**Project kick-off: six-axis desktop robot arm**

University labs and small workshops want a robot arm that stands on their test tables, works beside people and is taught by hand. We plan to build 150 a year. Parts and assembly should cost no more than €5,000 per arm.

**What it must do**
- Carry 1.25 kg at the tool face, beyond the tool itself, with every joint reaching 120°/s.
- Reach 550 mm from the base axis with the tool pointing down and the tool face 100 mm above the table.
- Return to a taught point within ±1 mm.
- Hold its pose with full payload when power fails.
- Survive a 150 N push by hand at the tool face, in any direction, without lasting bend.
- Leave no seam at a joint wider than 4 mm, so that no finger gets in.
- Put the teaching keys at the wrist.

**What it must fit**
- Table: 12.7 mm breadboard, M6 threads on a 25 mm grid. The mounting takes at most 260 x 260 mm, cables apart.
- The arm comes off the table and goes back without tools, with taught points back within ±0.5 mm.
- One person lifts it: 14 kg at most, with mounting and tool.
- Tool face: ISO 9409-1-31.5-4-M5.
- Supply: 24 V DC, 280 W at peak, from a separate desk unit.
- Compressed air at 5 bar in 6 mm hose. The first tool lifts smooth 0.5 kg test weights by vacuum and touches a dial indicator with a probe.
- Dry indoor rooms, IP20.

**Who makes it**

We are a small machine builder with mills, lathes, saws, a sheet-metal corner and an assembly bench. Outside firms cast, forge, mould, extrude, print, weld, cut gears, coat and populate circuit boards for us, and the usual catalogues supply drives, bearings and fittings.

## Design

**What hangs on the shoulder**

The worst steady load is the arm held out level with full payload. I take 205 mm from shoulder to elbow and 287 mm along the forearm to the wrist pitch axis. My link masses are estimates: upper arm 1.55 kg, elbow 1.75, forearm 1.3, wrist with tool 2.15. The shoulder then holds 9.81 x (1.55 x 0.105 + 1.75 x 0.23 + 1.3 x 0.38 + 2.15 x 0.56 + 1.25 x 0.62) = 30 N m. The same sum gives about 15 N m at the elbow and under 3 N m at the wrist. Reaching full speed in 0.3 s raises the shoulder to an estimated 45 N m.

The ±1 mm target rules out the cheapest gearing. Planetary heads in this price class have about 8 arcminutes of backlash, 2.3 mrad. Shoulder, elbow and wrist lie about 620, 415 and 120 mm from the tool face, so together they give 2.3 x 1.155 = 2.7 mm of free play. I choose strain wave reducers with built-in crossed roller bearings, which also save a separate output bearing.

The ratio is squeezed from both sides. The 50 x 14 mm frameless motor gives 0.42 N m at 2,450 rpm. With the flexspline held, a 120 to 1 set turns at 121 to 1, so 20 rpm at the joint needs 2,420 rpm. At 70 % efficiency it delivers 0.42 x 121 x 0.7 = 35.6 N m. A 100 to 1 set would give 29.7, short of the load. The shoulder therefore gets a size 20 reducer, since size 17 is rated at 24 N m. Size 17 serves base and elbow. The three wrist-side joints take size 14 with a 40 x 8 motor, rated at 7 N m.

**Links side by side**

A fork that straddles the elbow would be stiffer than a one-sided arm, but the forearm would strike it when folding. I lay the upper arm beside the shoulder and elbow instead, so the elbow travels from -160 to +45°. The price is twist in the upper arm.

At the wrist, the neat answer is to let the last two axes meet. The last drive would then have to stand on top of the wrist pitch drive, and the tool face would move from 104 to about 140 mm out. I offset the last axis by 65 mm, so that the drives lie beside each other. The wrist then bends mainly one way, -155 to +10°. I accept that, because tool-down work needs only that side.

**One joint, built six times**

All six units share one build: two motor sizes, three reducer sizes. The cost target decides this, since six individual joints would multiply set-ups, spares and test jigs. A turned housing carries stator, front bearing and seal. An end cap carries the rear bearing, the spring-applied brake and, on three pillars, a round drive board. A large brake holds 0.6 x 121 = 73 N m at the joint against 30, a small one 0.15 x 101 = 15 against 3.

The shaft is hollow. A tube fixed to the joint's output runs inside it, leads the wires through and carries an encoder disc that reads the joint itself. A second magnet ring on the motor shaft gives the fine angle.

The large boards are 67 mm across and the links' seats 68, the small ones 54 and 55. A unit can therefore be finished and calibrated on the bench, then passed board first through its link. Dowels on both sides keep its zero. A 3 mm pin through two links restores it; the last joint uses the tool face's own pin hole.

**Metal inside, nylon outside**

Load-bearing shells would save pieces, but as castings they need tooling, and every repair would open the structure. I separate the jobs: milled aluminium links carry the load, thin covers carry none of it. At 150 a year, milling from plate needs no tooling and bores the seats directly.

Twist settles the upper arm. With the forearm square to it, a 150 N side push gives 150 x 0.415 = 62 N m. A flat plate 58 x 11 mm has a torsion constant near 23,000 mm⁴. The same metal, spread into a pocketed plate 24 mm deep with a 3 mm lid, gives about 146,000. The lid is bonded as well as screwed, because screws alone would creep. Most links are 6061. The slim forearm spar is 7075; its 5 mm tongue, with two ribs, works at an estimated 150 MPa in the worst pose.

There are 19 different shells. Even at €5,000 a mould, tooling would come to 95,000 / 150 = €630 per arm in the first year, an eighth of the target. I have them printed in PA12 by powder sintering, with 2 mm walls and paint. Printing also allows wells, bosses and blended shapes without draft.

**Wires through the axes**

Wires outside the arm would snag on people. Six loose wires and a twisted CAN pair run from board to board through the hollow joints. A grommet grips them on each of the first five axes and a clip holds them 136 to 181 mm further on, so the twist spreads over that length. Motors, brakes and logic have separate rails: a stop cuts the motors and drops the brakes while the controllers stay awake. Braking energy goes into a resistor on the foot. Only the tool's 6 mm air hoses stay outside, tied on with slack.

**Holding on to the table**

A 230 mm square plate stays on the breadboard with four M6 screws on a 200 mm square. The arm's foot drops over a round and a diamond pin 111 mm apart. Four toe clamps with bar-shaped nuts hold it, so no tool is needed.

The pedestal goes together from the foot up: legs, electronics, base drive. Shoulder, upper arm, elbow with forearm, and wrist follow in turn, with their drives already tested. Most shells close after that; flange, tool and air hose come last. In service, covers come off by screws and units part at plugs. The grease seal under a hub is liquid sealant and must be renewed whenever that hub is lifted.

**Where it stands**

- Payload: met on steady torque, 31 N m of 35.5 at the shoulder with the load's centre 100 mm beyond the tool face. Speed: met by ratio, 2,420 of 2,450 rpm. The 0.3 s start takes 45 of the 47 N m peak with the load at the tool face, and all of it with the load 100 mm further out, so it is to be tested, and the start drawn out if the drive falls short.
- Reach: met. The shoulder stands 55 mm forward. With the tool face 100 mm above the table, 55 + 490 + 65 = 610 mm.
- Repeatability: to be tested. Gear play is gone, but give in links and reducers remains.
- Power failure: met by the brake torques above.
- 150 N push: to be tested. Stretched straight up, it tilts the base bearing with 150 x 0.758 = 114 N m, against an estimated 124 allowed, which the reducer's maker must confirm. The shoulder bracket is the most stressed link, at an estimated 204 MPa, a thin margin for 6061, which yields near 240; if it bends, it must be made of 7075. Stretched out, the push exceeds the brakes, which slip; the reducers must survive that. The clamps need about 1.5 N m each to keep the foot down, more than many fingers give on a 24 mm thumb nut. Their nuts are therefore bars 60 mm long: with a finger 25 mm out on either side, each pushes with 1.5 / 0.05 = 30 N. A one-armed lever of 45 mm could come tight 98 + 45 = 143 mm from the middle, outside the 260 mm square; the bar stays within 98 + 30 = 128 mm at any angle. Bars and studs end 24 and 30 mm above the table plate, and the upper arm comes no lower than 283 - 205 x cos 25° - 60.5 = 37 mm. The wrist can come lower. Set square to the radius, as drawn, the bars reach 119 + 12 = 131 mm from the base axis with their round middles, as a thumb nut would; one that comes tight pointing outward reaches 119 + 30 = 149. The controller must therefore keep forearm, wrist and tool out of a cylinder of 150 mm radius round the base axis, up to 35 mm above the table plate.
- Joint seams: met at the running faces, with 1 mm, and 2.5 at the wrist pitch joint. Missed beside them: the wrist turns 10 to 19 mm from the forearm's closed end, and the upper arm about 19 mm from the collars at shoulder and elbow, so a finger fits there. Printed fairings on the forearm's end and both collars must close these gaps to 4 mm at most; their shape has to be worked out over the whole swing and may cost some travel. They must be separate pieces that go on last, since the forearm's sleeve slides on, and the screws of the shoulder and elbow covers are driven, through these gaps. The folding elbow can still trap a hand between links, and only the controller limits its travel. The drives must halt and back off at a touch, with the force on a hand to be measured; the control software for this, the clamps' keep-out zone and the power limit has yet to be written. The elbow also needs a fixed stop short of where the links meet; its angle and place have to be worked out with the fairings, which decide how much travel is left.
- Teaching keys: met, two lit keys on the wrist's front.
- Mounting area: met, 230 x 230 mm, and 256 at most across clamp bars that point outward. The table screws fit the grid, 200 = 8 x 25 mm, and reach 12 - 6 = 6 mm into the 12.7 mm table.
- Return to the table: met. Pin play turns the foot by up to 0.052 / 111 rad, about ±0.35 mm at full stretch, 675 mm.
- Mass: my budget is 10.9 kg. The link estimates, with 2.2 for the shoulder and 3.3 for pedestal and mounting, add up to about 12.3, over budget but under 14. To be weighed.
- Tool face: met, to the ISO pattern: four M5 threads on a 31.5 mm circle, a 20 mm H7 recess and a 5 mm pin hole.
- Supply: to be tested. All six joints at peak torque and full speed would take 198 N m x 2.09 rad/s = 415 W before losses, so the controller must limit combined moves to 280 W.
- Vacuum and probe: to be tested. The ejector is made for 5 bar and 6 mm hose. One 20 mm cup at 50 kPa gives 314 x 0.05 = 16 N for a 5 N weight, where a 15 mm cup would give only 177 x 0.05 = 9 N. The two cups stand 74 mm apart, so a small weight meets only one, and the other leaks, as they share one ejector. A 6 mm push-in plug must therefore come with the tool, and isn't in the model yet: for small weights it takes the place of the idle cup's hose in the Y fitting. The probe is a steel pin 52 mm beside the tool axis. Its tip ends 23 mm short of the cups, so the indicator needs free space beside it.
- IP20: met by the closed shells. Nothing 12.5 mm thick may get in; their running seams are 2.5 mm at most, and sockets, terminals, keys and a plug fill the larger holes.
- Cost: not costed, so the €5,000 isn't shown; parts and assembly have to be priced before release. The shared joint units, untooled links and printed shells serve it.

**Room for a finger**

The model below still has the open gaps and the elbow without a stop. Both hold up the arm's release.

design.py (build123d, millimetres) builds the pieces and their assembly, and ends with product, the parts list, where each made piece names the folder of its shop programs. Its other words: bodies: what moves as one, the first standing still; joins: how the copies of a body hold; joints: a tree, each at 0 in the pose drawn; couples: gears, screws, belts and cables; order: each copy with the way it comes from, and how far; show: about six seconds of the product at work; stands: false if it is held, hung or bolted down; mounted: what a wall, door or bench holds; edge: stands at a table's edge; part_of: the larger machine; carries: the load of its use; yearly: how many are made in a year; spec: the ratings, loads, sizes and flows of such a product; drives: what moves each axis; tools: tool points with their payload; unit: two parts of one bought reducer or screw; harnesses: wires and cables with their ends, holds and runs, cut to length; tolerances: datums, sizes and fits that matter, by piece. Part 1 of 4:

FILE: design.py
"""Eva, a six-axis desktop robot arm, clamped to its table plate and carrying a suction tool.

An aluminium skeleton carries six joint units; printed shells cover it. The pieces of a link are drawn in
that link's frame: with the arm upright z points along it, x backward, and y along the pitch axes.
"""

import math
from collections import defaultdict
from dataclasses import dataclass
from functools import cache

from build123d import *


# ---------------------------------------------------------------- axes
SHOULDER_HEIGHT, SHOULDER_OFFSET = 283, 55
UPPER_ARM, ELBOW_OFFSET = 205, 55
FOREARM, WRIST_OFFSET, WRIST_LENGTH = 287, 65, 104
POSE = (-58, -33, -124, 0, -23, 0)  # degrees from upright
RANGES = ((-179, 179), (-155, 70), (-160, 45), (-179, 179), (-155, 10), (-179, 179))
SPEED, PAYLOAD = 120, 1.25  # degrees a second, kg
# Mastering: with its covers off and at this angle, a joint takes a pin through a reamed hole in each link; J6 goes by the flange's pin hole
MASTER_POSE, MASTER_PIN = (0, 45, 40, 0, 0, 0), 3
ROLL_MASTER, SHOULDER_MASTER, ELBOW_MASTER, WRIST_MASTER = (0, 42.5), (49, 45), (44, -45), (-10, -38)  # x, y; radius and angle on the upper arm, twice; x, z


# ---------------------------------------------------------------- joint units
@dataclass(frozen=True)
class Motor:
    """The motor end of a joint. The reducer's seat is z = 0, and the motor lies below it."""
    stator: float
    stack: float
    stator_bore: float
    air_gap: float
    rotor_bore: float
    slots: int
    brake: float
    board: float
    generator_top: float
    output_face: float
    mouths: tuple  # of the drive board's sockets: radius, angle

    case = property(lambda m: m.stator + 12)
    register = property(lambda m: m.stator + 1)  # the housing's mouth, which centres the end cap
    seat = property(lambda m: m.board + 1)  # in the link: the finished unit passes it, board first
    post_circle = property(lambda m: m.stator + 6)
    brake_circle = property(lambda m: m.brake - 6)
    lead_circle = property(lambda m: m.stator + 4.6)
    end = property(lambda m: STACK_TOP - m.stack - 8)
    cap = property(lambda m: m.end - CAP_FLANGE)
    tail = property(lambda m: m.board_seat + MOTOR_CARRIER + TUBE_BEARING[2])
    board_seat = property(lambda m: m.cap - PILLAR)
    sockets = property(lambda m: dict(zip(DRIVE_SOCKETS, m.mouths)))


@dataclass(frozen=True)
class Gear:
    """A hat-type strain wave reducer with its crossed roller bearing."""
    size: int
    outside: float
    spline: float
    output_circle: float
    pilot: float
    ring_top: float
    top: float
    screws: int
    reduction: int
    motor: Motor

    circle = property(lambda g: g.outside - 6)
    spigot = property(lambda g: g.spline + 2)  # the bore of the flexspline's rigid flange
    ratio = property(lambda g: g.reduction + 1)  # with the flexspline held


LARGE = Motor(stator=50, stack=14, stator_bore=35, air_gap=0.6, rotor_bore=26, slots=18, brake=48, board=67, generator_top=24.5, output_face=33,
              mouths=((22.5, 265), (30.5, 163), (30, 0), (31.5, 215), (31, 123)))
SMALL = Motor(stator=40, stack=8, stator_bore=25.5, air_gap=0.4, rotor_bore=17, slots=12, brake=39, board=54, generator_top=21.5, output_face=28,
              mouths=((19, 265), (26, 152), (26, 0), (25, 116)))
GEAR_14 = Gear(size=14, outside=70, spline=50, output_circle=44, pilot=35, ring_top=14, top=23.5, screws=8, reduction=100, motor=SMALL)
GEAR_17 = Gear(size=17, outside=80, spline=60, output_circle=54, pilot=42, ring_top=19, top=26.5, screws=12, reduction=120, motor=LARGE)
GEAR_20 = Gear(size=20, outside=90, spline=70, output_circle=62, pilot=50, ring_top=24, top=29, screws=12, reduction=120, motor=LARGE)
HOUSING_FLANGE, HAT, DIAPHRAGM, OUTPUT_THREAD, STACK_TOP, WINDING = 6.5, 4.5, 0.5, 11.5, -10.5, 4
HOUSING_PILOT, CAP_FLANGE, CAP_PILOT = 3, 2, 3
LEAD_HOLE, LEAD_POCKET, LEAD_POCKET_DEPTH = 4.5, 5, 8  # the motor's leads leave through the end cap, so they trail through a link's seat
FRONT_BEARING, REAR_BEARING, SEAL = (17, 26, 5), (15, 24, 5), (16, 22, 3)  # 6803, 6802, lip seal
TUBE_BEARING = (9, 14, 4.5)  # 679-2RS behind the shaft's tail: it centres the joint's encoder disc, and its seals keep the reducer's grease in
SHAFT_BORE, FLAT, BRAKE_FLAT, GENERATOR, GENERATOR_BORE, CIRCLIP_GROOVE = 11, 0.6, 0.4, 8, 14, 13.4
TUBE, TUBE_BORE, HUB_BORE, HUB_PILOT, HUB_PILOT_HEIGHT = 10, 7, 8, 20, 2.5
HUB_GRIP, HUB_THREAD = 1.8, 5  # two M2 screws keep the hub on the reducer while the unit is out of its links
BRAKE_LENGTH, BRAKE_HUB, BOARD, BOARD_HOLE, BOARD_CORNER = 12, (-5.3, -0.5), 1.6, 7, 2
# The drive board is screwed and pinned to three pillars of the end cap. Angles are those on the board, which lies face down.
PILLAR, PILLARS, BOARD_SCREWS, BOARD_PINS, BOARD_PIN = 21, ((52, 68), (178, 203), (298, 323)), (60, 195, 315), (305, 185), 2
CAP_FIXINGS, CAP_PIN, PIN_DEPTH = (100, 220, 340), 140, 4
CAP_PIN_HOLE = BOARD_PIN + 0.1  # the pilot centres the end cap; the pin only clocks it
BRAKE_SCREWS = 50  # angle of the first, on the unit
BRIDGE, LEDGE, GAP_PAD = (27, 39), (26, PILLARS[0][0]), 0.4  # a large board's bridge (radius, angle) sheds its heat through a pad into a ledge of the first pillar
BOARD_SLOT, BOARD_SLOT_AT = 2.5, 330  # from the hole to the rim, so that the board comes off the bus wires
LEAD_NOTCH, LEAD_NOTCH_DEPTH = 8, 2  # while a unit passes its seat, the brake's leads lie in this notch and the motor's in the slot
GROMMET, GROMMET_BORE = 10, 4.2  # in the board's hole: it grips the wires on the joint's axis
# The joint's disc tells in which period of the motor's ring (0.6 degrees of the joint or more) the rotor stands; that ring gives the fine angle.
JOINT_RING, JOINT_RING_FACE, JOINT_TRACK = (16, 30, 1.5), 1.3, 11.24  # bore, outside, width; from the board; radius of its chip (iC-MU)
MOTOR_RING, MOTOR_RING_FACE = (34, 39, 3), 3.2  # it clears the sockets' pins by more than 1 mm
MOTOR_TRACK = MOTOR_RING[1] / 2 + 1  # its chip (MA730) lies just outside the rim, where the field turns in the plane of the board
JOINT_CARRIER, MOTOR_CARRIER, CARRIER_HUB = 2, 7, 4  # from the board to the hubs of the rings' carriers; length of their press fits
DRIVE_SOCKETS = {"inner": "J1", "outer": "J2", "motor": "J3", "brake": "J4", "branch": "J5"}
PEG, PEG_SETBACK, BUS_PEGS = 3, 4.65, (-2.35, 2.35)  # of a Micro-Fit socket, from the middle of its mouth
DOWEL, SHORT_DOWEL, HUB_DOWEL_CIRCLE = 3, 6, 32  # housing and hub are each pinned to their link, so a joint keeps its zero
PLAY, TIGHT = 0.04, 0.01  # on the diameter: of a pilot; of a bearing seat (k5) and of what centres the shaft (H6/h6)
HUB_PLAY = 0.08  # of a hub's pilot: it takes up the error in the place of the dowel beside it
PRESS, BOND = 0.02, 0.02  # on the diameter: interference of generator and locating pins; least gap for retaining compound
TUBE_JOURNAL, SHAFT_TAIL = TUBE_BEARING[0] - BOND, TUBE_BEARING[1] + PRESS
CARRIER_PRESS = PRESS + TIGHT  # H6/h6: this grip alone holds each encoder ring's carrier

# ---------------------------------------------------------------- base
TABLE_PLATE, TABLE_THICK, TABLE_SCREWS, TABLE_SCREW, TABLE_EDGE = 230, 6, 200, 12, 137.5
FOOT, PLATE = 160, 8
STUDS, CLAMP, TOE_REACH = (136, 196), 24, 20
TOE_HEEL, TOE_RELIEF = 9, 0.8
BAR_NUT, BAR_NUT_TIP = 60, 6  # length, radius of its ends; at any angle it stays inside the mounting's 260 mm square
FOOT_PIN, FOOT_PINS = 6, ((-52, 20), (52, -20))  # a round and a diamond pin take the torque of J1
PIN_HEAD, ROUND_SLIP, DIAMOND_SLIP, DIAMOND_LAND = 6, 0.03, 0.05, 1.2  # of the pins' heads in H7 holes; the diamond allows 0.12 of error in the pitch
PEDESTAL_FOOT, PEDESTAL_TOP, PEDESTAL_HEIGHT = 67.5, 59, 161.5  # radius, radius, height
SEAM_SCREW, EAR = 99, 15
BOX_BACK, BOX_WIDTH, BOX_TOP = 70.5, 76, 84
BAND, BAND_WEB, GAP = 10, 6, 1
TURNTABLE_TOP = PEDESTAL_HEIGHT + GAP + BAND
J1_SEAT = TURNTABLE_TOP - BAND_WEB - LARGE.output_face
LEG_INSIDE, LEG_TOP = 39, J1_SEAT - HOUSING_FLANGE - PLATE
PANEL_FACE, PANEL_WIDTH, PANEL_TOP, PANEL_FOOT, SHEET = 68, 68, 56, 14, 1.5
STOP_SOCKET, POWER_SOCKET, POWER_BUTTON, NETWORK, TERMINALS = (-23, 41), (-22, 22), (-1, 22), (21, 21.5), (11, 39.5)  # y, z
BASE_BOARD, BASE_BOARD_AT, BASE_BOARD_HOLES = (110, 46), (10, 11, 33), [(x, y) for x in (-50, -6) for y in (-18, 18)] + [(38, -19)]
BASE_SOCKETS = {"power": ("J1", 6.5), "arm": ("J2", -34), "stop": ("J3", 28.5), "computer": ("J4", -18), "button": ("J5", 19)}  # along the near edge

# ---------------------------------------------------------------- shoulder and elbow
WALL, SEAM = 2, 0.2
CHEEK_FACE, BRACKET_FACE = 10, 13.5
BRACKET_BACK, BRACKET_HALF, RIB = BRACKET_FACE + PLATE, 43, 8
ACCESS, ACCESS_HOLES = 6.5, {5: (-27, 36), 6: (-8, 24)}  # through the shoulder's rear rib to these screws of J1: z of the mouth, depth
PITCH_SEAT = BRACKET_FACE - HOUSING_FLANGE
FOREARM_RADIUS, ELBOW_DISC_FACE = 51, 94


@dataclass(frozen=True)
class Neck:
    """A link that leads from a roll axis to a pitch axis, drawn about the pitch axis."""
    offset: float
    disc: float  # z of the roll joint's disc
    collar: float  # z of the collar's deck
    radius: float
    screws: tuple
    gear: Gear
    rows: tuple  # sections of the cover: z, front x, back x, depth, fullness
    rib_height: float
    ribs: tuple  # of the bracket: the foot's x from the roll axis, then arcs (x, z, radius)
    on_rib: tuple  # which of the screws pass through a rib

    way = property(lambda n: -math.copysign(1, n.disc))  # from the disc toward the pitch axis


SHOULDER = Neck(SHOULDER_OFFSET, TURNTABLE_TOP - SHOULDER_HEIGHT, -85, PEDESTAL_TOP, ((19, -71.5), (91, -71.5), (58, -37)), GEAR_20,
                ((-88, -3.7, 113.7, 58.7, 2), (-78, -8, 111, 60, 2.1), (-67, -16, 106, 62, 2.3), (-56, -29, 100, 67, 2.6),
                 (-45, -42, 94, 72, 3), (-32, -52, 86, 76, 3.4), (-17, -58, 78, 78, 3.8), (0, -60, 69, 79, 4.2)),
                18, ((-24, (23, -95, 12), (7, -42, 6), (15, -98, -12)), (24, (63, -66, 20), (69, -30, 3), (61, -21.5, -5.5), (44.7, -14, 6), (59, -68, -12))), (True, False, True))
ELBOW = Neck(ELBOW_OFFSET, ELBOW_DISC_FACE, 79, FOREARM_RADIUS, ((30, 66.5), (80, 66.5), (60, 34)), GEAR_17,
             ((82, 4.3, 105.7, 50.7, 2), (72, 2, 103, 53, 2.1), (62, -4, 99, 57, 2.3), (51, -20, 93, 63, 2.6),
              (40, -36, 86, 69, 3), (28, -46, 79, 74, 3.4), (15, -51, 71, 77, 3.9), (0, -53, 62, 79, 4.4)),
             13, ((-30, (20, 70, 16), (4, 41, 5), (11, 69, -12)), (30, (66, 74, 21), (46, 12, 5), (63, 75, -13))), (True, True, True))

# ---------------------------------------------------------------- upper arm
ARM_RIM, ARM_WAIST, ARM_CROWN, DOME_FACE = -5, -45, -70, -76  # y
DOME_RADIUS, DOME_TIP = 65.5, 61.5
ARM_OUTLINE = ((14, 2, 49), (-74, 105, 160), (0, UPPER_ARM, 60.5), (-48, 105, -40))  # arcs: x, z, radius (hollow if negative)
ARM_PLATE_OUTLINE = ((0, 0, 38), (-50, 105, 118), (0, UPPER_ARM, 34), (-52, 105, -62))
ARM_PLATE_FACE = PITCH_SEAT - LARGE.output_face
ARM_END, ARM_DEPTH, ARM_SKIN, ARM_WALL = 11, 24, 3, 6  # between the joints the plate is a closed box
ARM_PLATE_BACK = ARM_PLATE_FACE - ARM_END
ARM_LID_SEAT = ARM_PLATE_BACK + ARM_DEPTH
ARM_LID_FACE = ARM_LID_SEAT + ARM_SKIN
ARM_SCREWS = ((20, 85), (52, 72), (20, 125), (52, 138))
ARM_LID_SCREWS = ((-9.5, 49), (24, 42.5), (43.5, 24), (54, 53), (64, 90), (64, 120), (51, 162), (40.5, 186), (21, 166.5), (-8.5, 161), (13, 105))

# ---------------------------------------------------------------- forearm and wrist
SLEEVE_START, SLEEVE_END, TONGUE_FACE = ELBOW_DISC_FACE + BAND + GAP, 221, 34
J4_SEAT = ELBOW_DISC_FACE + BAND_WEB + SMALL.output_face
SPAR_FOOT = J4_SEAT + HOUSING_FLANGE + PLATE
SPAR_INSIDE, SPAR_FACE, SPAR_BACK, SPAR_HALF, SPAR_STEP = 30.5, 35.5, 40.5, 27, 217
SPAR_RIB, SPAR_RIB_TOP, SPAR_RIB_END = (4.5, 15), 45.5, FOREARM - 11  # the wires lie between the two ribs
SPAR_SLOT, SPAR_SLOT_AT = (30, 8), SPAR_STEP + 2  # they come out of the sleeve here
SLEEVE_SCREWS = [(x, z) for x in (-21, 21) for z in (175, 210)]
TONGUE_SCREWS = [(x, FOREARM - 32) for x in (-21, 21)]
J5_SEAT, J6_SEAT = SPAR_FACE - SMALL.output_face, 49
WEB_FACE, WEB_THICK, RING_FACE, RING_FRONT = J5_SEAT - HOUSING_FLANGE, 9.5, J6_SEAT - HOUSING_FLANGE, 100.3  # wrist frame
RING_SEAT, WEB_RADIUS = 20.5, 37.5  # the ring's seat runs on down the web
GUSSET = 5  # the ring runs on along the web's edge
BARREL, BARREL_TIP, BARREL_FACE, BARREL_BACK = 47, 43.5, -59, 31.5
BODY_RADIUS, BODY_FRONT, BODY_CORNER, BODY_TOP, BODY_END = 38.5, 106.5, 22, -46.7, 73.5
WRIST_BAND, FRONT_END, WRIST_SPLIT = (65.5, 77), 62, 0
BUTTONS, BUTTON = (8, 38), 21
TOOL_SOCKET, PLUG = (35.5, -40, 21), 15
NOSE_TOP, NOSE_TIP, NOSE_END, FLUTES = 36, 32.5, -7, 40
FLANGE, FLANGE_BACK = 54, J6_SEAT + SMALL.output_face - WRIST_LENGTH
FLANGE_FACE, FLANGE_STEP = 52, 1.5
LID_SCREWS = [(10, -39), (28.5, -28.5)]  # x, z; the second goes on into the cover
CAP_SCREWS = [(-48, z) for z in (-40.5, 40.5)]  # y, z
CAP_WELL = (-41, 0)  # x, z: a third screw holds the cap to the frame's web
FRONT_SCREWS = [(WRIST_OFFSET + 30.5, y) for y in (-26, 26)]  # x, y
WRIST_BOARD, WRIST_BOARD_MIDDLE, WRIST_BOARD_SCREWS = (34, 88), 6, 14
WRIST_STAY, STAY_END = 4, WRIST_BOARD_MIDDLE - WRIST_BOARD[1] / 2 + 2.5  # cover and front pinch the board's free end
WRIST_SOCKETS = {"bus": ("J1", 7, 35), "tool": ("J2", -9, 36)}

# ---------------------------------------------------------------- tool and hose
TOOL_THICK, TOOL_SPAN, TOOL_ARM, CUP_SPREAD, PROBE_REACH = 4, 164, 16, 74, 52
TOOL_RECESS, TOOL_PIN, SPIGOT_SHANK = 20, 5, 8
TOOL_DISC, TOOL_DISC_THICK, SPIGOT_END = 50, 3, 11
HOSE, EJECTOR, EJECTOR_START, TIE_AT, TIE_WIDTH = 6, 13, 129, 166, 2.5
EJECTOR_COLLAR = (EJECTOR - 2, EJECTOR, 7)  # bore, outside, length
EJECTOR_AXIS = FOREARM_RADIUS + EJECTOR / 2
CLIP_BORE, CLIP_REACH = 4.2, 7

CUT, KEEP = Mode.SUBTRACT, Mode.INTERSECT
X, Y, Z = Vector(1, 0, 0), Vector(0, 1, 0), Vector(0, 0, 1)
PITCH = {2: 0.4, 2.5: 0.45, 3: 0.5, 4: 0.7, 5: 0.8, 6: 1}
CLEARANCE = {2: 2.4, 2.5: 2.9, 3: 3.4, 4: 4.5, 5: 5.5, 6: 6.6}


# ================================================================ sketches and features
def level(z):
    return Plane.XY.offset(z)


def side(y):
    """The plane of x and z at y. It faces -y."""
    return Plane.XZ.offset(-y)


def spot(x, y, z, way=Z):
    return Plane((x, y, z), z_dir=way).location


def polar(radius, angle):
    return radius * math.cos(math.radians(angle)), radius * math.sin(math.radians(angle))


def circle(diameter, count, z, start=0, way=Z):
    """Places on a bolt circle."""
    return [spot(*polar(diameter / 2, start + k * 360 / count), z, way) for k in range(count)]


def corners(width, depth):
    return [(i * width / 2, j * depth / 2) for i in (-1, 1) for j in (-1, 1)]


def outline(points):
    """A polygon; a third number rounds that corner."""
    plain = [p[:2] for p in points]
    clockwise = sum(a[0] * b[1] - a[1] * b[0] for a, b in zip(plain, plain[1:] + plain[:1])) < 0
    with BuildSketch() as sketch:
        Polygon(*plain[::-1 if clockwise else 1], align=None)
        for x, y, radius in (p for p in points if len(p) == 3):
            fillet(sketch.vertices().sort_by_distance((x, y, 0))[0], radius)
    return sketch.sketch


def belt(arcs, inset=0):
    """The outline that runs anticlockwise round circles (x, y, radius) as a belt does; a negative radius is a hollow."""
    arcs = [(Vector(x, y), radius - inset) for x, y, radius in arcs]
    normals = [math.atan2((b - a).Y, (b - a).X) - math.acos((ra - rb) / (b - a).length) for (a, ra), (b, rb) in zip(arcs, arcs[1:] + arcs[:1])]

    def on(k, angle):
        return arcs[k][0] + Vector(math.cos(angle), math.sin(angle)) * arcs[k][1]

    with BuildSketch() as sketch:
        with BuildLine():
            for k, (_, radius) in enumerate(arcs):
                a, b = normals[k - 1], normals[k]
                Line(on(k - 1, a), on(k, a))
                if radius:
                    ThreePointArc(on(k, a), on(k, a + ((b - a) % math.tau - math.tau * (radius < 0)) / 2), on(k, b))
        make_face()
    return sketch.sketch


def sector(inner, outer, start, end):
    """A part of a ring, between two angles."""
    middle = (start + end) / 2
    with BuildSketch() as sketch:
        with BuildLine():
            for radius in (inner, outer):
                ThreePointArc(*(polar(radius, angle) for angle in (start, middle, end)))
            for angle in (start, end):
                Line(polar(inner, angle), polar(outer, angle))
        make_face()
    return sketch.sketch


def broken(points):
    """A turned section (radius, z); a third number chamfers that corner."""
    section = []
    for before, point, after in zip(points[-1:] + points, points, points[1:] + points[:1]):
        here = Vector(point[:2])
        section += [tuple(here + (Vector(p[:2]) - here).normalized() * point[2])[:2] for p in (before, after)] if len(point) == 3 else [point]
    return section


def turn(points, mode=Mode.ADD):
    revolve(Plane.XZ * outline(broken(points)), Axis.Z, mode=mode)


def along(diameter, z0, z1, spots=((0, 0),), mode=Mode.ADD):
    """Rounds along z."""
    with Locations(*[(x, y, (z0 + z1) / 2) for x, y in spots]):
        Cylinder(diameter / 2, abs(z1 - z0), mode=mode)


def across(diameter, y0, y1, spots=((0, 0),), mode=Mode.ADD):
    """Rounds along y."""
    with Locations(*[(x, (y0 + y1) / 2, z) for x, z in spots]):
        Cylinder(diameter / 2, abs(y1 - y0), rotation=(90, 0, 0), mode=mode)


def block(x=(-400, 400), y=(-400, 400), z=(-400, 400), mode=Mode.ADD):
    with Locations(tuple(sum(span) / 2 for span in (x, y, z))):
        Box(*(abs(b - a) for a, b in (x, y, z)), mode=mode)


def hexagon(flats, z0, z1, mode=Mode.ADD):
    extrude(level(z0) * outline([polar(flats / math.sqrt(3), 60 * k) for k in range(6)]), z1 - z0, mode=mode)


@dataclass
class Holes:
    """Like holes. Each place lies in a mouth, with its z pointing out of the metal."""
    places: list
    d: float
    depth: float
    kind: str = "drilled"  # or tapped, reamed
    blind: bool = False
    sink: float = 0
    counterbore: tuple = ()

    core = property(lambda h: h.d - PITCH[h.d] if h.kind == "tapped" else h.d - 0.2 * (h.kind == "reamed"))
    core_depth = property(lambda h: h.depth + (3 * PITCH[h.d] if h.kind == "tapped" else 0.55 * (h.kind == "reamed")) * h.blind)


def tapped(places, size, depth, blind=False):
    return Holes(places, size, depth, "tapped", blind)


def reamed(places, size, depth, blind=False):
    return Holes(places, size, depth, "reamed", blind)


def passing(places, size, depth, sunk=False, counterbore=()):
    return Holes(places, CLEARANCE[size], depth, sink=2.24 * size * sunk, counterbore=counterbore)


def drill(table):
    for holes in table.values():
        radius, core = holes.d / 2, holes.core / 2
        mouth = [(radius, 0)]
        if holes.sink:
            mouth = [(holes.sink / 2, 0), (radius, radius - holes.sink / 2)]
        if holes.counterbore:
            wide, deep = holes.counterbore
            mouth = [(wide / 2, 0), (wide / 2, -deep), (radius, -deep)]
        floor = [(core, -holes.depth), (core, -holes.core_depth), (0, -holes.core_depth - 0.6 * core)] if holes.blind else [(0, -holes.depth)]
        hole = Solid.revolve((Plane.XZ * outline([(0, 0), *mouth, (radius, -holes.depth), *floor])).face(), 360, Axis.Z)
        add([place * hole for place in holes.places], mode=CUT)


def seat(place, diameter, depth):
    """A bore for a pilot, with its lead-in."""
    section = outline([(0, 0), (diameter / 2 + 0.5, 0), (diameter / 2, -0.5), (diameter / 2, -depth), (0, -depth)])
    add(place * Solid.revolve((Plane.XZ * section).face(), 360, Axis.Z), mode=CUT)


# ================================================================ where the links and the joint units lie
BASE_AT = Pos(0, 0, TABLE_SCREW)  # the table screws end at z = 0
SHOULDER_AT = BASE_AT * Rot(0, 0, POSE[0]) * Pos(-SHOULDER_OFFSET, 0, SHOULDER_HEIGHT)
ARM_AT = SHOULDER_AT * Rot(0, POSE[1], 0)
ELBOW_AT = ARM_AT * Pos(0, 0, UPPER_ARM) * Rot(0, POSE[2], 0)
FOREARM_AT = ELBOW_AT * Pos(ELBOW_OFFSET, 0, 0) * Rot(0, 0, POSE[3])
WRIST_AT = FOREARM_AT * Pos(0, 0, FOREARM) * Rot(0, POSE[4], 0)
FLANGE_AT = WRIST_AT * Pos(WRIST_OFFSET, 0, WRIST_LENGTH) * Rot(0, 0, POSE[5])
LINKS = {"base": BASE_AT, "shoulder": SHOULDER_AT, "upper arm": ARM_AT, "elbow": ELBOW_AT, "forearm": FOREARM_AT, "wrist": WRIST_AT, "flange": FLANGE_AT}

# Each unit in the frame of the link that carries its motor, turned so that its sockets face their wires.
J1 = Pos(0, 0, J1_SEAT) * Rot(0, 0, 180)
J2 = Pos(0, PITCH_SEAT, 0) * Rot(90, 0, 0) * Rot(0, 0, -90)
J3 = Pos(0, PITCH_SEAT, 0) * Rot(90, 0, 0) * Rot(0, 0, 15)
J4 = Pos(0, 0, J4_SEAT) * Rot(180, 0, 0)
J5 = Pos(0, J5_SEAT, 0) * Rot(-90, 0, 0) * Rot(0, 0, -30)
J6 = Pos(WRIST_OFFSET, 0, J6_SEAT) * Rot(0, 0, 180)


def mounting(gear, z):
    """Every second hole of the reducer: these screws go on into the link."""
    return circle(gear.circle, gear.screws // 2, z, 360 / gear.screws)


def mount_threads(unit, gear, depth):
    return tapped([unit * place for place in mounting(gear, -HOUSING_FLANGE)], 3, depth)


def housing_dowel(gear, way=Z):
    return circle(gear.circle, 1, -HOUSING_FLANGE, 90 + 180 / gear.screws, way)[0]


def hub_dowel(gear, way=-Z):
    return circle(HUB_DOWEL_CIRCLE, 1, gear.motor.output_face, 270, way)[0]


def output(gear, z):
    return circle(gear.output_circle, 8, z, 22.5)


def hub_screws(gear, z):
    return circle(gear.output_circle, 2, z)


def on_post_circle(motor, angles, z):
    """Places that face the drive board, by their angles on it."""
    return [spot(*polar(motor.post_circle / 2, 180 - angle), z, -Z) for angle in angles]


# ================================================================ joint unit: made pieces
def housing_section(gear):
    """The spigot centres the reducer by its rigid flange; it and the nose stand clear of diaphragm and tube."""
    motor, spigot = gear.motor, (gear.spigot - TIGHT) / 2
    pilot, step = (motor.seat - PLAY) / 2, -HOUSING_FLANGE - HOUSING_PILOT
    case, stator, bearing = motor.case / 2, motor.stator / 2 + 0.025, (FRONT_BEARING[1] + TIGHT) / 2
    mouth, lip = motor.register / 2, SEAL[1] / 2 - 1.5
    return [(lip, HAT), (13.5, HAT, 0.5), (13.5, 3.3), (spigot, 3.3, 0.3),
            (spigot, 2.4), (spigot - 0.78, 2.4), (spigot - 0.78, 1.1), (spigot, 1.1), (spigot, 0),  # O-ring groove
            (gear.outside / 2, 0, 0.3), (gear.outside / 2, -HOUSING_FLANGE, 0.3), (pilot, -HOUSING_FLANGE), (pilot, step, 0.5), (case, step), (case, motor.end, 0.3),
            (mouth, motor.end, 0.2), (mouth, motor.end + CAP_PILOT), (stator, motor.end + CAP_PILOT + 1),
            (stator, STACK_TOP), (stator - 1.2, STACK_TOP), (stator - 1.2, -5.5),
            (bearing, -5.5, 0.4), (bearing, 0), (SEAL[1] / 2, 0, 0.3), (SEAL[1] / 2, HAT - 1), (lip, HAT - 1)]


def lead_way(motor, name):
    """The way, in the unit's frame, to a socket of the drive board, which lies face down."""
    return Vector(polar(1, 180 - motor.sockets[name][1]))


def lead_pocket(motor):
    """The ends of the slot in the housing's wall in which the motor's leads turn."""
    return [lead_way(motor, "motor") * radius + Z * motor.end for radius in (motor.stator / 2 - 3, motor.lead_circle / 2)]


def housing_holes(gear):
    motor = gear.motor
    return {"reducer screws": tapped(circle(gear.circle, gear.screws // 2, 0), 3, HOUSING_FLANGE),
            "mounting screws": passing(mounting(gear, 0), 3, HOUSING_FLANGE),
            "cap screws": tapped(on_post_circle(motor, CAP_FIXINGS, motor.end), 2.5, 6.5, blind=True),
            "cap pin": reamed(on_post_circle(motor, [CAP_PIN], motor.end), BOARD_PIN, PIN_DEPTH, blind=True),
            "dowel": reamed([housing_dowel(gear, -Z)], DOWEL, SHORT_DOWEL / 2, blind=True)}


def make_housing(gear):
    start, end = lead_pocket(gear.motor)
    with BuildPart() as housing:
        turn(housing_section(gear))
        with BuildSketch(level(gear.motor.end)):
            SlotCenterPoint(tuple((start + end) / 2)[:2], tuple(end)[:2], LEAD_POCKET)
        extrude(amount=LEAD_POCKET_DEPTH, mode=CUT)
        drill(housing_holes(gear))
    return housing.part


def pillar_radii(motor):
    return motor.brake / 2 + 0.8, motor.case / 2 - 0.2


def under_board(motor, angles, grow=0):
    """The plan of a pillar or of the ledge."""
    inner, outer = pillar_radii(motor)
    return sector(inner - grow, outer + grow, *(180 - angle for angle in angles[::-1]))


def end_cap_section(motor):
    pilot, pocket, inside = (motor.register - TIGHT) / 2, (REAR_BEARING[1] + TIGHT) / 2, motor.end + CAP_PILOT
    boss, (cup, rim) = motor.end + REAR_BEARING[2], pillar_radii(motor)
    return [(pocket, boss, 0.3), (13.5, boss), (13.5, inside), (pilot, inside, 0.2), (pilot, motor.end), (rim, motor.end),
            (rim, motor.board_seat, 0.3), (cup, motor.board_seat, 0.3), (cup, motor.cap), (9, motor.cap), (9, motor.end - 0.6), (pocket, motor.end - 0.6)]


def end_cap_holes(motor):
    return {"cap screws": passing(on_post_circle(motor, CAP_FIXINGS, motor.cap), 2.5, CAP_FLANGE),
            "cap pin": Holes(on_post_circle(motor, [CAP_PIN], motor.cap), CAP_PIN_HOLE, CAP_FLANGE),
            "board screws": tapped(on_post_circle(motor, BOARD_SCREWS, motor.board_seat), 2.5, 5.5, blind=True),
            "board pins": reamed(on_post_circle(motor, BOARD_PINS, motor.board_seat), BOARD_PIN, PIN_DEPTH, blind=True),
            "brake screws": tapped(circle(motor.brake_circle, 3, motor.cap, BRAKE_SCREWS, -Z), 2.5, CAP_FLANGE + CAP_PILOT),
            "motor leads": Holes([spot(*(lead_pocket(motor)[1] - Z * CAP_FLANGE), -Z)], LEAD_HOLE, CAP_FLANGE + CAP_PILOT)}


def pillar_spans(motor):
    """On a large cap the first pillar takes in the ledge."""
    return [(LEDGE[0], PILLARS[0][1]), *PILLARS[1:]] if motor is LARGE else list(PILLARS)


def make_end_cap(motor):
    spans = pillar_spans(motor)
    with BuildPart() as cap:
        turn(end_cap_section(motor))
        for (_, start), (end, _) in zip(spans, spans[1:] + spans):
            extrude(level(motor.cap) * under_board(motor, (start, start + (end - start) % 360), 1), PILLAR, dir=-Z, mode=CUT)
        if motor is LARGE:
            extrude(level(motor.board_seat) * under_board(motor, LEDGE, 1), GAP_PAD, dir=Z, mode=CUT)
        drill(end_cap_holes(motor))
    return cap.part


def shaft_section(motor):
    """It steps down toward both ends, so that each bearing touches only its own seat.

    The generator's press fit holds 2.8 N m at half its interference, five times the large motor's peak."""
    front, rear, rotor = (FRONT_BEARING[0] + TIGHT) / 2, (REAR_BEARING[0] + TIGHT) / 2, (motor.rotor_bore - PLAY) / 2
    nose, track, brake, carrier = (GENERATOR_BORE + PRESS) / 2, SEAL[0] / 2, (REAR_BEARING[0] - PLAY) / 2, SHAFT_TAIL / 2
    lead_in = (GENERATOR_BORE - PLAY) / 2
    groove, tail, collar, shoulder = motor.generator_top, motor.tail, STACK_TOP + 2, motor.end + REAR_BEARING[2]
    step = [(rotor, collar)] if motor is SMALL else [(rotor + 1, collar + 2), (rotor + 1, collar), (rotor, collar)]
    neck = [(rotor, shoulder)] if motor is SMALL else [(rotor, shoulder + 1, 0.4), (front, shoulder + 1), (front, shoulder)]
    return [(SHAFT_BORE / 2, groove + 2.5, 0.3), (lead_in, groove + 2.5, 0.3),
            (lead_in, groove + 1.1), (CIRCLIP_GROOVE / 2, groove + 1.1), (CIRCLIP_GROOVE / 2, groove), (nose, groove),  # groove for a DIN 471 circlip, 14 x 1
            (nose, groove - GENERATOR), (track - 0.3, groove - GENERATOR), (track, groove - GENERATOR - 1.2),  # the generator's shoulder, the lip's lead-in
            (track, 0.5), (front, 0), (front, -FRONT_BEARING[2]), (9.8, -FRONT_BEARING[2]), (9.8, step[0][1]), *step, *neck,
            (rear, shoulder), (rear, motor.end), (brake, motor.end - 0.5), (brake, tail + CARRIER_HUB),
            (carrier, tail + CARRIER_HUB), (carrier, tail, 0.3), (SHAFT_BORE / 2, tail, 0.6)]


def shaft_flats(motor):
    """Height above the axis, and from where to where: one locks the wave generator, one the brake's hub."""
    return [(GENERATOR_BORE / 2 - FLAT, motor.generator_top - GENERATOR, motor.generator_top + 3),
            (REAR_BEARING[0] / 2 - BRAKE_FLAT, motor.cap + BRAKE_HUB[1], motor.tail - 2)]


def make_rotor_shaft(motor):
    with BuildPart() as shaft:
        turn(shaft_section(motor))
        for height, start, end in shaft_flats(motor):
            block(x=(height, 20), z=(start, end), mode=CUT)
    return shaft.part


def hub_section(gear):
    face, spigot, pilot = gear.motor.output_face, (gear.pilot + 2 - PLAY) / 2, (HUB_PILOT - HUB_PLAY) / 2
    floor, tube, tip = gear.motor.generator_top + 3, (TUBE + 0.05) / 2, face + HUB_PILOT_HEIGHT
    recess = [(13, floor), (13, gear.top - 1.5)] if floor > gear.top - 1.5 else []  # room for the circlip
    return [(HUB_BORE / 2, tip, 0.3), (pilot, tip, 0.5), (pilot, face), (gear.spline / 2, face, 0.3), (gear.spline / 2, gear.top),
            (spigot, gear.top), (spigot, gear.top - 1.5, 0.3), *recess[::-1], (tube, floor, 0.3), (tube, tip - 1.5), (HUB_BORE / 2, tip - 1.5)]


def hub_holes(gear):
    face, thick = gear.motor.output_face, gear.motor.output_face - gear.top
    return {"output screws": passing(output(gear, face), 3, thick),
            "hub screws": passing(hub_screws(gear, face), 2, thick, counterbore=(4.2, thick - HUB_GRIP)),
            "dowel": reamed([hub_dowel(gear, Z)], DOWEL, SHORT_DOWEL / 2, blind=True)}


def make_hub(gear):
    with BuildPart() as hub:
        turn(hub_section(gear))
        drill(hub_holes(gear))
    return hub.part


def tube_ends(motor):
    """Its shoulder stands on its bearing; its head has end play in the hub until the bond sets."""
    return motor.board_seat + JOINT_CARRIER, motor.output_face + HUB_PILOT_HEIGHT - 1.9


def tube_section(motor):
    tail, head = tube_ends(motor)
    return [(TUBE_BORE / 2, head), (TUBE / 2, head), (TUBE / 2, motor.tail), (TUBE_JOURNAL / 2, motor.tail), (TUBE_JOURNAL / 2, tail, 0.3), (TUBE_BORE / 2, tail, 0.3)]


def make_cable_tube(motor):
    with BuildPart() as tube:
        turn(tube_section(motor))
    return tube.part


# The rings' carriers are drawn from the board's underside.
def joint_carrier_section():
    """It has no shoulder: a mandrel that stops on the end cap's pillars presses it along the journal, and so sets the reading gap within 0.05."""
    bore, pilot, back, top = (TUBE_JOURNAL - CARRIER_PRESS) / 2, (JOINT_RING[0] - TIGHT) / 2, JOINT_RING_FACE + JOINT_RING[2], JOINT_CARRIER + CARRIER_HUB
    return [(bore, top, 0.3), (bore, JOINT_CARRIER), (pilot, JOINT_CARRIER), (pilot, back), (10.5, back), (10.5, top, 0.3)]


def motor_carrier_section():
    """A steel cup, which also screens the joint's ring from the brake's field. One bore takes the shaft's tail and the tube's bearing."""
    pilot, rim, back, web = (MOTOR_RING[0] - PLAY) / 2, MOTOR_RING[1] / 2, MOTOR_RING_FACE + MOTOR_RING[2], MOTOR_CARRIER + 1
    bore, top = (SHAFT_TAIL - CARRIER_PRESS) / 2, MOTOR_CARRIER + TUBE_BEARING[2] + CARRIER_HUB
    return [(bore, top, 0.2), (bore, MOTOR_CARRIER, 0.3), (pilot - 1, MOTOR_CARRIER), (pilot - 1, back - 1.5), (pilot, back - 1.5), (pilot, back),
            (rim, back), (rim, web), (9, web), (9, top, 0.3)]


def make_carrier(section):
    with BuildPart() as carrier:
        turn(section)
    return carrier.part


def drive_board_holes(motor, angles=BOARD_SCREWS):
    return [polar(motor.post_circle / 2, angle) for angle in angles]


def drive_board_outline(motor):
    """With the holes for its two pins, a push fit; the second is drawn out toward the first."""
    first, second = map(Vector, drive_board_holes(motor, BOARD_PINS))
    with BuildSketch() as sketch:
        Circle(motor.board / 2)
        Circle(BOARD_HOLE / 2, mode=CUT)
        with PolarLocations(motor.board / 2, 1, BOARD_SLOT_AT):
            Rectangle(motor.board, BOARD_SLOT, mode=CUT)
        with PolarLocations((motor.board + LEAD_NOTCH) / 2 - LEAD_NOTCH_DEPTH, 1, motor.sockets["brake"][1]):
            Circle(LEAD_NOTCH / 2, mode=CUT)
        with Locations(first):
            Circle(BOARD_PIN / 2, mode=CUT)
        with Locations(second):
            SlotOverall(BOARD_PIN + 0.6, BOARD_PIN, rotation=sum(BOARD_PINS) / 2 + 90, mode=CUT)
    return sketch.sketch


def socket_mouth(motor, name):
    """On the drive board, with x out of the mouth. The inner socket faces sideways, so that its wires reach it in a loop."""
    reach, angle = motor.sockets[name]
    return Rot(0, 0, angle) * Pos(reach, 0) * Rot(0, 0, -90 * (name == "inner"))


def make_drive_board(motor):
    with BuildPart() as board:
        extrude(drive_board_outline(motor), BOARD)
        along(2.7, 0, BOARD, drive_board_holes(motor), CUT)
        if motor is LARGE:
            for name, pegs in (("inner", BUS_PEGS), ("outer", BUS_PEGS), ("motor", [0])):
                with Locations(socket_mouth(motor, name)):
                    along(PEG, 0, BOARD, [(-PEG_SETBACK, peg) for peg in pegs], CUT)
    return board.part


# ================================================================ joint unit: bought pieces; teeth, balls and coils are left out
def make_flexspline(gear):
    bore = gear.pilot / 2
    with BuildPart() as spline:
        turn([(bore, HAT - DIAPHRAGM), (gear.spigot / 2, HAT - DIAPHRAGM), (gear.spigot / 2, 0, 0.3), (gear.outside / 2, 0), (gear.outside / 2, HAT),
              (bore + 0.8, HAT), (bore + 0.8, gear.top - 2), (bore, gear.top - 2)])
        with PolarLocations(gear.circle / 2, gear.screws):
            Hole(1.75)
    return spline.part


def make_output_bearing(gear):
    """The outer ring of the crossed roller bearing."""
    bore, race = gear.spline / 2 + 0.2, (HAT + gear.ring_top) / 2
    with BuildPart() as ring:
        turn([(bore, HAT, 0.8), (gear.outside / 2, HAT), (gear.outside / 2, gear.ring_top), (bore, gear.ring_top), (bore, race + 3), (bore + 3, race), (bore, race - 3)])
        with PolarLocations(gear.circle / 2, gear.screws):
            Hole(1.75)
    return ring.part


def make_circular_spline(gear):
    """With the bearing's inner ring and its row of rollers."""
    bore, rim, race = gear.pilot / 2 + 1, gear.spline / 2, (HAT + gear.ring_top) / 2
    with BuildPart() as spline:
        turn([(bore, HAT + 1), (rim, HAT + 1), (rim, race - 3.1), (rim + 3.1, race), (rim, race + 3.1), (rim, gear.top, 0.3), (bore, gear.top, 0.3)])
        with Locations(*output(gear, gear.top)):
            Hole(1.5, OUTPUT_THREAD)
        with Locations(*hub_screws(gear, gear.top)):
            Hole(1, HUB_THREAD)
    return spline.part


def flatted_bore(diameter, flat):
    with BuildSketch() as bore:
        Circle(diameter / 2)
        with Locations((diameter - flat, 0)):
            Rectangle(diameter, diameter, mode=CUT)
    return bore.sketch


def make_wave_generator(gear):
    top, rim = gear.motor.generator_top, gear.pilot / 2 - 0.05
    with BuildPart() as generator:
        along(26, top - GENERATOR, top)
        turn([(12.5, gear.top - 8.5), (rim, gear.top - 8.5, 0.4), (rim, gear.top - 2.2, 0.4), (12.5, gear.top - 2.2)])
        extrude(flatted_bore(GENERATOR_BORE, FLAT), gear.top, mode=CUT)
    return generator.part


def make_stator(motor):
    with BuildPart() as stack:
        along(motor.stator, STACK_TOP - motor.stack, STACK_TOP)
        Hole(motor.stator_bore / 2)
        with PolarLocations(motor.stator_bore / 2, motor.slots):
            Box(2.4, 1.2, 100, mode=CUT)
    return stack.part


def make_windings(motor):
    inner, outer = motor.stator_bore / 2 + 1.3, motor.stator / 2 - 2
    with BuildPart() as windings:
        for face, way in ((STACK_TOP, 1), (STACK_TOP - motor.stack, -1)):
            turn([(inner, face), (outer, face), (outer, face + way * WINDING, 1), (inner, face + way * WINDING, 1)])
    return windings.part


def make_rotor(motor):
    with BuildPart() as rotor:
        along(motor.stator_bore - 2 * motor.air_gap, STACK_TOP - motor.stack - 2, STACK_TOP + 2)
        Hole(motor.rotor_bore / 2)
    return rotor.part


def make_brake(motor):
    """Friction plate, armature and coil body, from the mounting face down."""
    rim, room = motor.brake / 2, motor.brake_circle / 2 - 2.5
    with BuildPart() as brake:
        turn([(9.5, 0), (rim, 0), (rim, -1.5), (rim - 0.6, -1.5), (rim - 0.6, -4), (rim, -4), (rim, -BRAKE_LENGTH, 0.3), (9.5, -BRAKE_LENGTH),
              (9.5, -4), (room, -4), (room, -1.5), (9.5, -1.5)])
        with Locations(*circle(motor.brake_circle, 3, -BRAKE_LENGTH, BRAKE_SCREWS, -Z)):
            CounterBoreHole(1.4, 2.4, 4.5)
    return brake.part


def brake_splines(play=0):
    with BuildSketch() as splines:
        Circle(8.5 + play / 2)
        with PolarLocations(8.5, 12):
            Rectangle(1.4 + play, 2 + play)
    return splines.sketch


def make_brake_hub():
    start, end = BRAKE_HUB
    with BuildPart() as hub:
        extrude(level(start) * brake_splines(), end - start)
        extrude(flatted_bore(REAR_BEARING[0], BRAKE_FLAT - BOND), start, mode=CUT)
    return hub.part


def make_brake_disc(motor):
    """It floats on the hub's splines."""
    with BuildPart() as disc:
        along(motor.brake_circle - 6, -3.95, -1.55)
        extrude(brake_splines(PLAY), -BRAKE_LENGTH, mode=CUT)
    return disc.part


def make_gap_pad():
    with BuildPart() as pad:
        extrude(under_board(LARGE, LEDGE), GAP_PAD, dir=Z)
    return pad.part


def make_ring(bore, outside, width):
    with BuildPart() as ring:
        along(outside, 0, width)
        Hole(bore / 2)
    return ring.part


def make_bearing_ring(sizes, outer):
    """The inner ring carries the row of balls, and the outer ring has their groove."""
    bore, rim, middle = (size / 2 for size in sizes)
    parting, face = bore + 0.32 * (rim - bore) + 0.05 * outer, rim if outer else bore
    with BuildPart() as ring:
        turn([(face, 0), (parting, 0), (parting, middle - 1), (parting + 1, middle), (parting, middle + 1), (parting, 2 * middle), (face, 2 * middle)])
    return ring.part


def make_seal():
    bore, outside, width = (SEAL[0] / 2, SEAL[1] / 2, SEAL[2])
    with BuildPart() as seal:
        turn([(bore + 0.6, 0), (outside, 0), (outside, width), (outside - 1, width), (outside - 1, 1), (bore + 1.2, 1), (bore + 0.6, width - 0.4), (bore, width - 0.4), (bore, width - 1)])
    return seal.part


def make_o_ring(gear):
    with BuildPart() as ring:
        Torus((gear.spigot - 1) / 2, 0.5)
    return ring.part


def make_circlip():
    with BuildPart() as clip:
        along(17.6, 0, 1)
        along(3.6, 0, 1, [(8.3, -2.7), (8.3, 2.7)])
        along(1.7, 0, 1, [(8.3, -2.7), (8.3, 2.7)], CUT)
        Hole(CIRCLIP_GROOVE / 2)
        block(x=(0, 20), y=(-0.8, 0.8), mode=CUT)
    return clip.part


# ================================================================ table plate and clamps
TABLE_HOLES = {"studs": tapped([spot(x, y, 0) for x, y in corners(*STUDS)], 6, TABLE_THICK),
               "foot pins": reamed([spot(x, y, 0) for x, y in FOOT_PINS], FOOT_PIN, TABLE_THICK)}


def table_outline():
    with BuildSketch() as sketch:
        RectangleRounded(TABLE_PLATE, TABLE_PLATE, 12)
        with Locations(*corners(TABLE_SCREWS, TABLE_SCREWS)):  # M6 on the breadboard's 25 mm grid
            Circle(CLEARANCE[6] / 2, mode=CUT)
    return sketch.sketch


def make_table_plate():
    with BuildPart() as plate:
        extrude(table_outline(), -TABLE_THICK)
        drill(TABLE_HOLES)
    return plate.part


SPACER_SECTION = [(3.3, PLATE), (CLAMP / 2, PLATE, 0.5), (CLAMP / 2, 0, 0.5), (3.3, 0)]


def make_clamp_spacer():
    with BuildPart() as spacer:
        turn(SPACER_SECTION)
    return spacer.part


TOE_HOLES = {"stud": passing([spot(0, 0, 0, -Z)], 6, PLATE)}


def make_clamp_toe():
    """A lever: its heel stands on the spacer and its nose on the foot, which so gets a third of the nut's force."""
    with BuildPart() as toe:
        extrude(belt([(0, 0, CLAMP / 2), (TOE_REACH, 0, CLAMP / 2)]), PLATE)
        block(x=(-TOE_HEEL, TOE_REACH), z=(0, TOE_RELIEF), mode=CUT)
        drill(TOE_HOLES)
    return toe.part


BAR_NUT_HOLES = {"stud": tapped([spot(0, 0, PLATE)], 6, PLATE)}


def make_bar_nut():
    """Fingers turn it by both ends."""
    reach = BAR_NUT / 2 - BAR_NUT_TIP
    with BuildPart() as nut:
        extrude(belt([(-reach, 0, BAR_NUT_TIP), (0, 0, CLAMP / 2), (reach, 0, BAR_NUT_TIP), (0, 0, CLAMP / 2)]), PLATE)
        drill(BAR_NUT_HOLES)
    return nut.part


# ================================================================ skeleton
LEG_MIDDLE = LEG_INSIDE + PLATE / 2
COMPUTER_AT = Pos(PANEL_FACE - 37, NETWORK[0] - 3, PLATE + 5)
COMPUTER_HOLES, COMPUTER_SOCKET = corners(36, 28), (-23, 0, 5.2)
RESISTOR_AT, RESISTOR_HOLES, RESISTOR_TERMINALS = Pos(-23.5, 11, PLATE), [(0, -15), (0, 15)], [(-6.5, y, 12) for y in (-7.5, 7.5)]  # SOT-227
CUT_OUT_AT, CUT_OUT_HOLES, CUT_OUT_LUGS, CUT_OUT_FLANGE = Pos(-52, -2, PLATE), [(0, -12), (0, 12)], [(0, y, 16) for y in (-5, 5)], 0.6
RING_TONGUE = 0.8  # of a ring terminal, under its screw
FOOT_HOLES = {
    "pins": reamed([spot(x, y, PLATE) for x, y in FOOT_PINS], FOOT_PIN, PLATE),
    "resistor screws": tapped([RESISTOR_AT * spot(x, y, 0) for x, y in RESISTOR_HOLES], 4, PLATE),
    "cut-out screws": tapped([CUT_OUT_AT * spot(x, y, 0) for x, y in CUT_OUT_HOLES], 3, PLATE),
    "bench screws": passing([spot(x, y, PLATE) for x, y in corners(STUDS[0], 144)], 6, PLATE),
    "board posts": tapped([spot(BASE_BOARD_AT[0] + x, BASE_BOARD_AT[1] + y, PLATE) for x, y in BASE_BOARD_HOLES], 3, PLATE),
    "computer posts": tapped([COMPUTER_AT * spot(x, y, -5) for x, y in COMPUTER_HOLES], 3, PLATE),
    "panel screws": tapped([spot(PANEL_FACE - PANEL_FOOT + 4.5, y, PLATE) for y in (-10.5, 8.5)], 3, PLATE),
    "leg screws": passing([spot(x, y, 0, -Z) for x, y in corners(60, 2 * LEG_MIDDLE)], 4, PLATE, sunk=True)}


def make_foot():
    with BuildPart() as foot:
        with BuildSketch():
            RectangleRounded(FOOT, FOOT, 6)
        extrude(amount=PLATE)
        chamfer(foot.edges().group_by(Axis.Z)[-1], 1)
        drill(FOOT_HOLES)
    return foot.part


LEG_HOLES = {
    "shell screw": tapped([spot(0, LEG_INSIDE + PLATE, SEAM_SCREW, Y)], 3, PLATE),
    "foot screws": tapped([spot(x, LEG_MIDDLE, PLATE, -Z) for x in (-30, 30)], 4, 10, blind=True),
    "mount screws": tapped([spot(x, LEG_MIDDLE, LEG_TOP) for x in (-19, 19)], 4, 10, blind=True)}


def make_leg():
    with BuildPart() as leg:
        with BuildSketch(side(LEG_INSIDE)):
            add(outline([(-40, PLATE), (40, PLATE), (28, LEG_TOP), (-28, LEG_TOP)]))
            for height, width in ((42, 40), (78, 30)):
                with Locations((0, height)):
                    RectangleRounded(width, 26, 5, mode=CUT)
        extrude(amount=-PLATE)
        drill(LEG_HOLES)
    return leg.part

J1_MOUNT_HOLES = {
    "joint screws": mount_threads(J1, GEAR_17, PLATE),
    "joint dowel": reamed([J1 * housing_dowel(GEAR_17)], DOWEL, PLATE),
    "mastering": reamed([spot(*ROLL_MASTER, LEG_TOP + PLATE)], MASTER_PIN, PLATE),
    "leg screws": passing([spot(x, y, LEG_TOP + PLATE) for x, y in corners(38, 2 * LEG_MIDDLE)], 4, PLATE, sunk=True)}


def make_j1_mount():
    with BuildPart() as mount:
        ears = [(x, y, 8) for x, y in corners(42, 2 * LEG_MIDDLE - 2)]
        extrude(level(LEG_TOP) * belt([ears[0], ears[2], (0, 0, 45), ears[3], ears[1], (0, 0, 45)]), PLATE)
        seat(spot(0, 0, LEG_TOP + PLATE), LARGE.seat, PLATE)
        drill(J1_MOUNT_HOLES)
    return mount.part


def bracket_screws(neck):
    """Where a bracket stands on its disc: x from the roll axis, and y."""
    under_ribs = [(x, BRACKET_BACK + neck.rib_height - RIB / 2) for x, *_ in neck.ribs]
    return [(x, BRACKET_FACE + PLATE / 2) for x in (-38, 38)] + under_ribs


BRACKET_DOWELS = [(x, BRACKET_FACE + PLATE / 2) for x in (-29, 29)]


def disc_section(neck):
    """The grey band of a roll joint. The bracket stands on z = 0."""
    return [(HUB_PILOT / 2, 0, 1), (neck.radius, 0, 0.4), (neck.radius, -BAND, 0.4), (neck.radius - 3, -BAND), (neck.radius - 3, -BAND_WEB), (HUB_PILOT / 2, -BAND_WEB, 0.4)]


def disc_holes(neck):
    gear = GEAR_17 if neck is SHOULDER else GEAR_14
    return {"output screws": passing(output(gear, 0), 3, BAND_WEB),
            "bracket screws": passing([spot(x, y, 0) for x, y in bracket_screws(neck)], 4, BAND_WEB),
            "dowels": reamed([spot(x, y, 0) for x, y in [*BRACKET_DOWELS, (0, HUB_DOWEL_CIRCLE / 2)]], DOWEL, BAND_WEB),
            "mastering": reamed([spot(*ROLL_MASTER, 0)], MASTER_PIN, BAND_WEB)}


def make_disc(neck):
    with BuildPart() as disc:
        turn(disc_section(neck))
        drill(disc_holes(neck))
    return disc.part


def clip_place(x, y, z, way, run):
    """A cable clip: its screw at x, y, z on a face that looks along way, and its wires along run."""
    return Plane((x, y, z), x_dir=Vector(run).cross(way), z_dir=way).location


def cover_seats(neck):
    """Where the cover's bosses stand on the bracket."""
    return [(x, BRACKET_BACK + neck.rib_height * on_rib, z) for (x, z), on_rib in zip(neck.screws, neck.on_rib)]


def bracket_master(neck):
    """Where the upper arm's mastering hole lies over the bracket: x, z."""
    (radius, angle), turned = (SHOULDER_MASTER, -MASTER_POSE[1]) if neck is SHOULDER else (ELBOW_MASTER, MASTER_POSE[2])
    return polar(radius, angle + turned)


def access_holes():
    screws = [(Pos(SHOULDER_OFFSET, 0) * J1 * place).position for place in output(GEAR_17, 0)]
    return {f"access to screw {k}": Holes([spot(screws[k].X, screws[k].Y, z)], ACCESS, depth) for k, (z, depth) in ACCESS_HOLES.items()}


def bracket_holes(neck):
    down, unit = Z * -neck.way, J2 if neck is SHOULDER else J3
    return {"joint screws": mount_threads(unit, neck.gear, PLATE),
            "joint dowel": reamed([unit * housing_dowel(neck.gear)], DOWEL, PLATE),
            "mastering": reamed([spot(x, BRACKET_BACK, z, Y) for x, z in [bracket_master(neck)]], MASTER_PIN, PLATE),
            **(access_holes() if neck is SHOULDER else {}),
            **{f"cover screw {k}": passing([spot(x, y, z, Y)], 3, y - BRACKET_FACE) for k, (x, y, z) in enumerate(cover_seats(neck), 1)},
            "cable clip": tapped([clip_place(neck.offset - neck.way * CLIP_REACH, BRACKET_BACK, neck.disc + neck.way * 34, Y, -down)], 3, PLATE),
            "disc screws": tapped([spot(neck.offset + x, y, neck.disc, down) for x, y in bracket_screws(neck)], 4, 12, blind=True),
            "dowels": reamed([spot(neck.offset + x, y, neck.disc, down) for x, y in BRACKET_DOWELS], DOWEL, 7, blind=True)}


def make_bracket(neck):
    x, foot, way = neck.offset, neck.disc, neck.way
    knee = neck.screws[1][1]
    arcs = [(x - BRACKET_HALF, foot, 0), (x + BRACKET_HALF, foot, 0), (x + BRACKET_HALF - 20, knee + (0 if neck is SHOULDER else 12), 20),
            (0, 0, neck.gear.outside / 2 + 5), (x - BRACKET_HALF - 15, knee, -15)]
    with BuildPart() as bracket:
        with BuildSketch(side(BRACKET_FACE)):
            add(belt(arcs[::int(way)]))
            with Locations((x, foot)):  # the wires cross here
                RectangleRounded(30, 40, 6, mode=CUT)
        extrude(amount=-PLATE)
        for middle, *bends in neck.ribs:
            rib = [(x + middle - RIB / 2, foot, 0), (x + middle + RIB / 2, foot, 0), *bends]
            extrude(side(BRACKET_BACK) * belt(rib[::int(way)]), -neck.rib_height)
        seat(spot(0, BRACKET_FACE, 0, -Y), LARGE.seat, PLATE)
        drill(bracket_holes(neck))
    return bracket.part


ARM_J3 = Pos(0, 0, UPPER_ARM) * J2  # the elbow's output, as it lies on the upper arm
ARM_MASTERS = [polar(*SHOULDER_MASTER), tuple(Vector(polar(*ELBOW_MASTER)) + (0, UPPER_ARM))[:2]]
ARM_PLATE_HOLES = {
    "mastering": Holes([spot(x, ARM_LID_SEAT, z, Y) for x, z in ARM_MASTERS], MASTER_PIN, ARM_DEPTH, "reamed", counterbore=(CLEARANCE[MASTER_PIN], ARM_DEPTH - 15)),
    "shoulder screws": passing([J2 * place for place in output(GEAR_20, LARGE.output_face + ARM_END)], 3, ARM_END),
    "elbow screws": passing([ARM_J3 * place for place in output(GEAR_17, LARGE.output_face + ARM_END)], 3, ARM_END),
    "hub dowels": reamed([J2 * hub_dowel(GEAR_20), ARM_J3 * hub_dowel(GEAR_17)], DOWEL, ARM_END),
    "cover screws": passing([spot(x, ARM_LID_SEAT, z, Y) for x, z in ARM_SCREWS], 3, ARM_DEPTH),
    "lid screws": tapped([spot(x, ARM_LID_SEAT, z, Y) for x, z in ARM_LID_SCREWS], 3, 7.5, blind=True),
    "cable clips": tapped([clip_place(x, ARM_PLATE_BACK, z, -Y, (-lean, 0, -1)) for x, z, lean in ((10, 48, 0.4), (8, 161.5, -0.4))], 3, 5, blind=True)}


def arm_box(inset=0):
    """The plate's outline between the two reducers."""
    with BuildSketch() as sketch:
        add(belt(ARM_PLATE_OUTLINE, inset))
        for z, gear in ((0, GEAR_20), (UPPER_ARM, GEAR_17)):
            with Locations((0, z)):
                Circle(gear.outside / 2 + GAP + inset, mode=CUT)
    return sketch.sketch


def arm_pockets():
    """Three pockets; the cover's screws pass through the two ribs between them."""
    corner = 6
    with BuildSketch() as sketch:
        add(arm_box(ARM_WALL + corner))
        for inner, outer in (ARM_SCREWS[:2], ARM_SCREWS[2:]):
            SlotCenterPoint(inner, Vector(outer) * 2 - inner, ARM_WALL + 2 * corner, mode=CUT)
        offset(amount=corner)
    return sketch.sketch


def make_arm_plate():
    with BuildPart() as plate:
        extrude(side(ARM_PLATE_FACE) * belt(ARM_PLATE_OUTLINE), ARM_END)
        extrude(side(ARM_LID_SEAT) * arm_box(), ARM_DEPTH - ARM_END)
        extrude(side(ARM_LID_SEAT) * arm_pockets(), ARM_DEPTH - ARM_SKIN, mode=CUT)
        for z in (0, UPPER_ARM):
            seat(spot(0, ARM_PLATE_FACE, z, Y), HUB_PILOT, ARM_END)
        drill(ARM_PLATE_HOLES)
    return plate.part


def arm_lid_outline():
    with BuildSketch() as sketch:
        add(arm_box(-0.5))
        with Locations(*ARM_SCREWS, *ARM_LID_SCREWS, *ARM_MASTERS):
            Circle(CLEARANCE[3] / 2, mode=CUT)
    return sketch.sketch


def make_arm_lid():
    with BuildPart() as lid:
        extrude(side(ARM_LID_FACE) * arm_lid_outline(), ARM_SKIN)
    return lid.part


SPAR_SCREWS = [(19, 34.5), (9.5, 41.5), (-9.5, 41.5), (-19, 34.5)]
J4_RELIEF, SPAR_REBATE = (31, 31.5, 6), 1.5  # x, y, radius; width: the screws under the elbow bracket's ribs and their driver pass here
J4_MOUNT_HOLES = {
    "joint screws": mount_threads(J4, GEAR_14, PLATE),
    "joint dowel": reamed([J4 * housing_dowel(GEAR_14)], DOWEL, PLATE),
    "mastering": reamed([spot(*ROLL_MASTER, SPAR_FOOT - PLATE, -Z)], MASTER_PIN, PLATE),
    "spar screws": passing([spot(x, y, SPAR_FOOT - PLATE, -Z) for x, y in SPAR_SCREWS], 4, PLATE, sunk=True)}
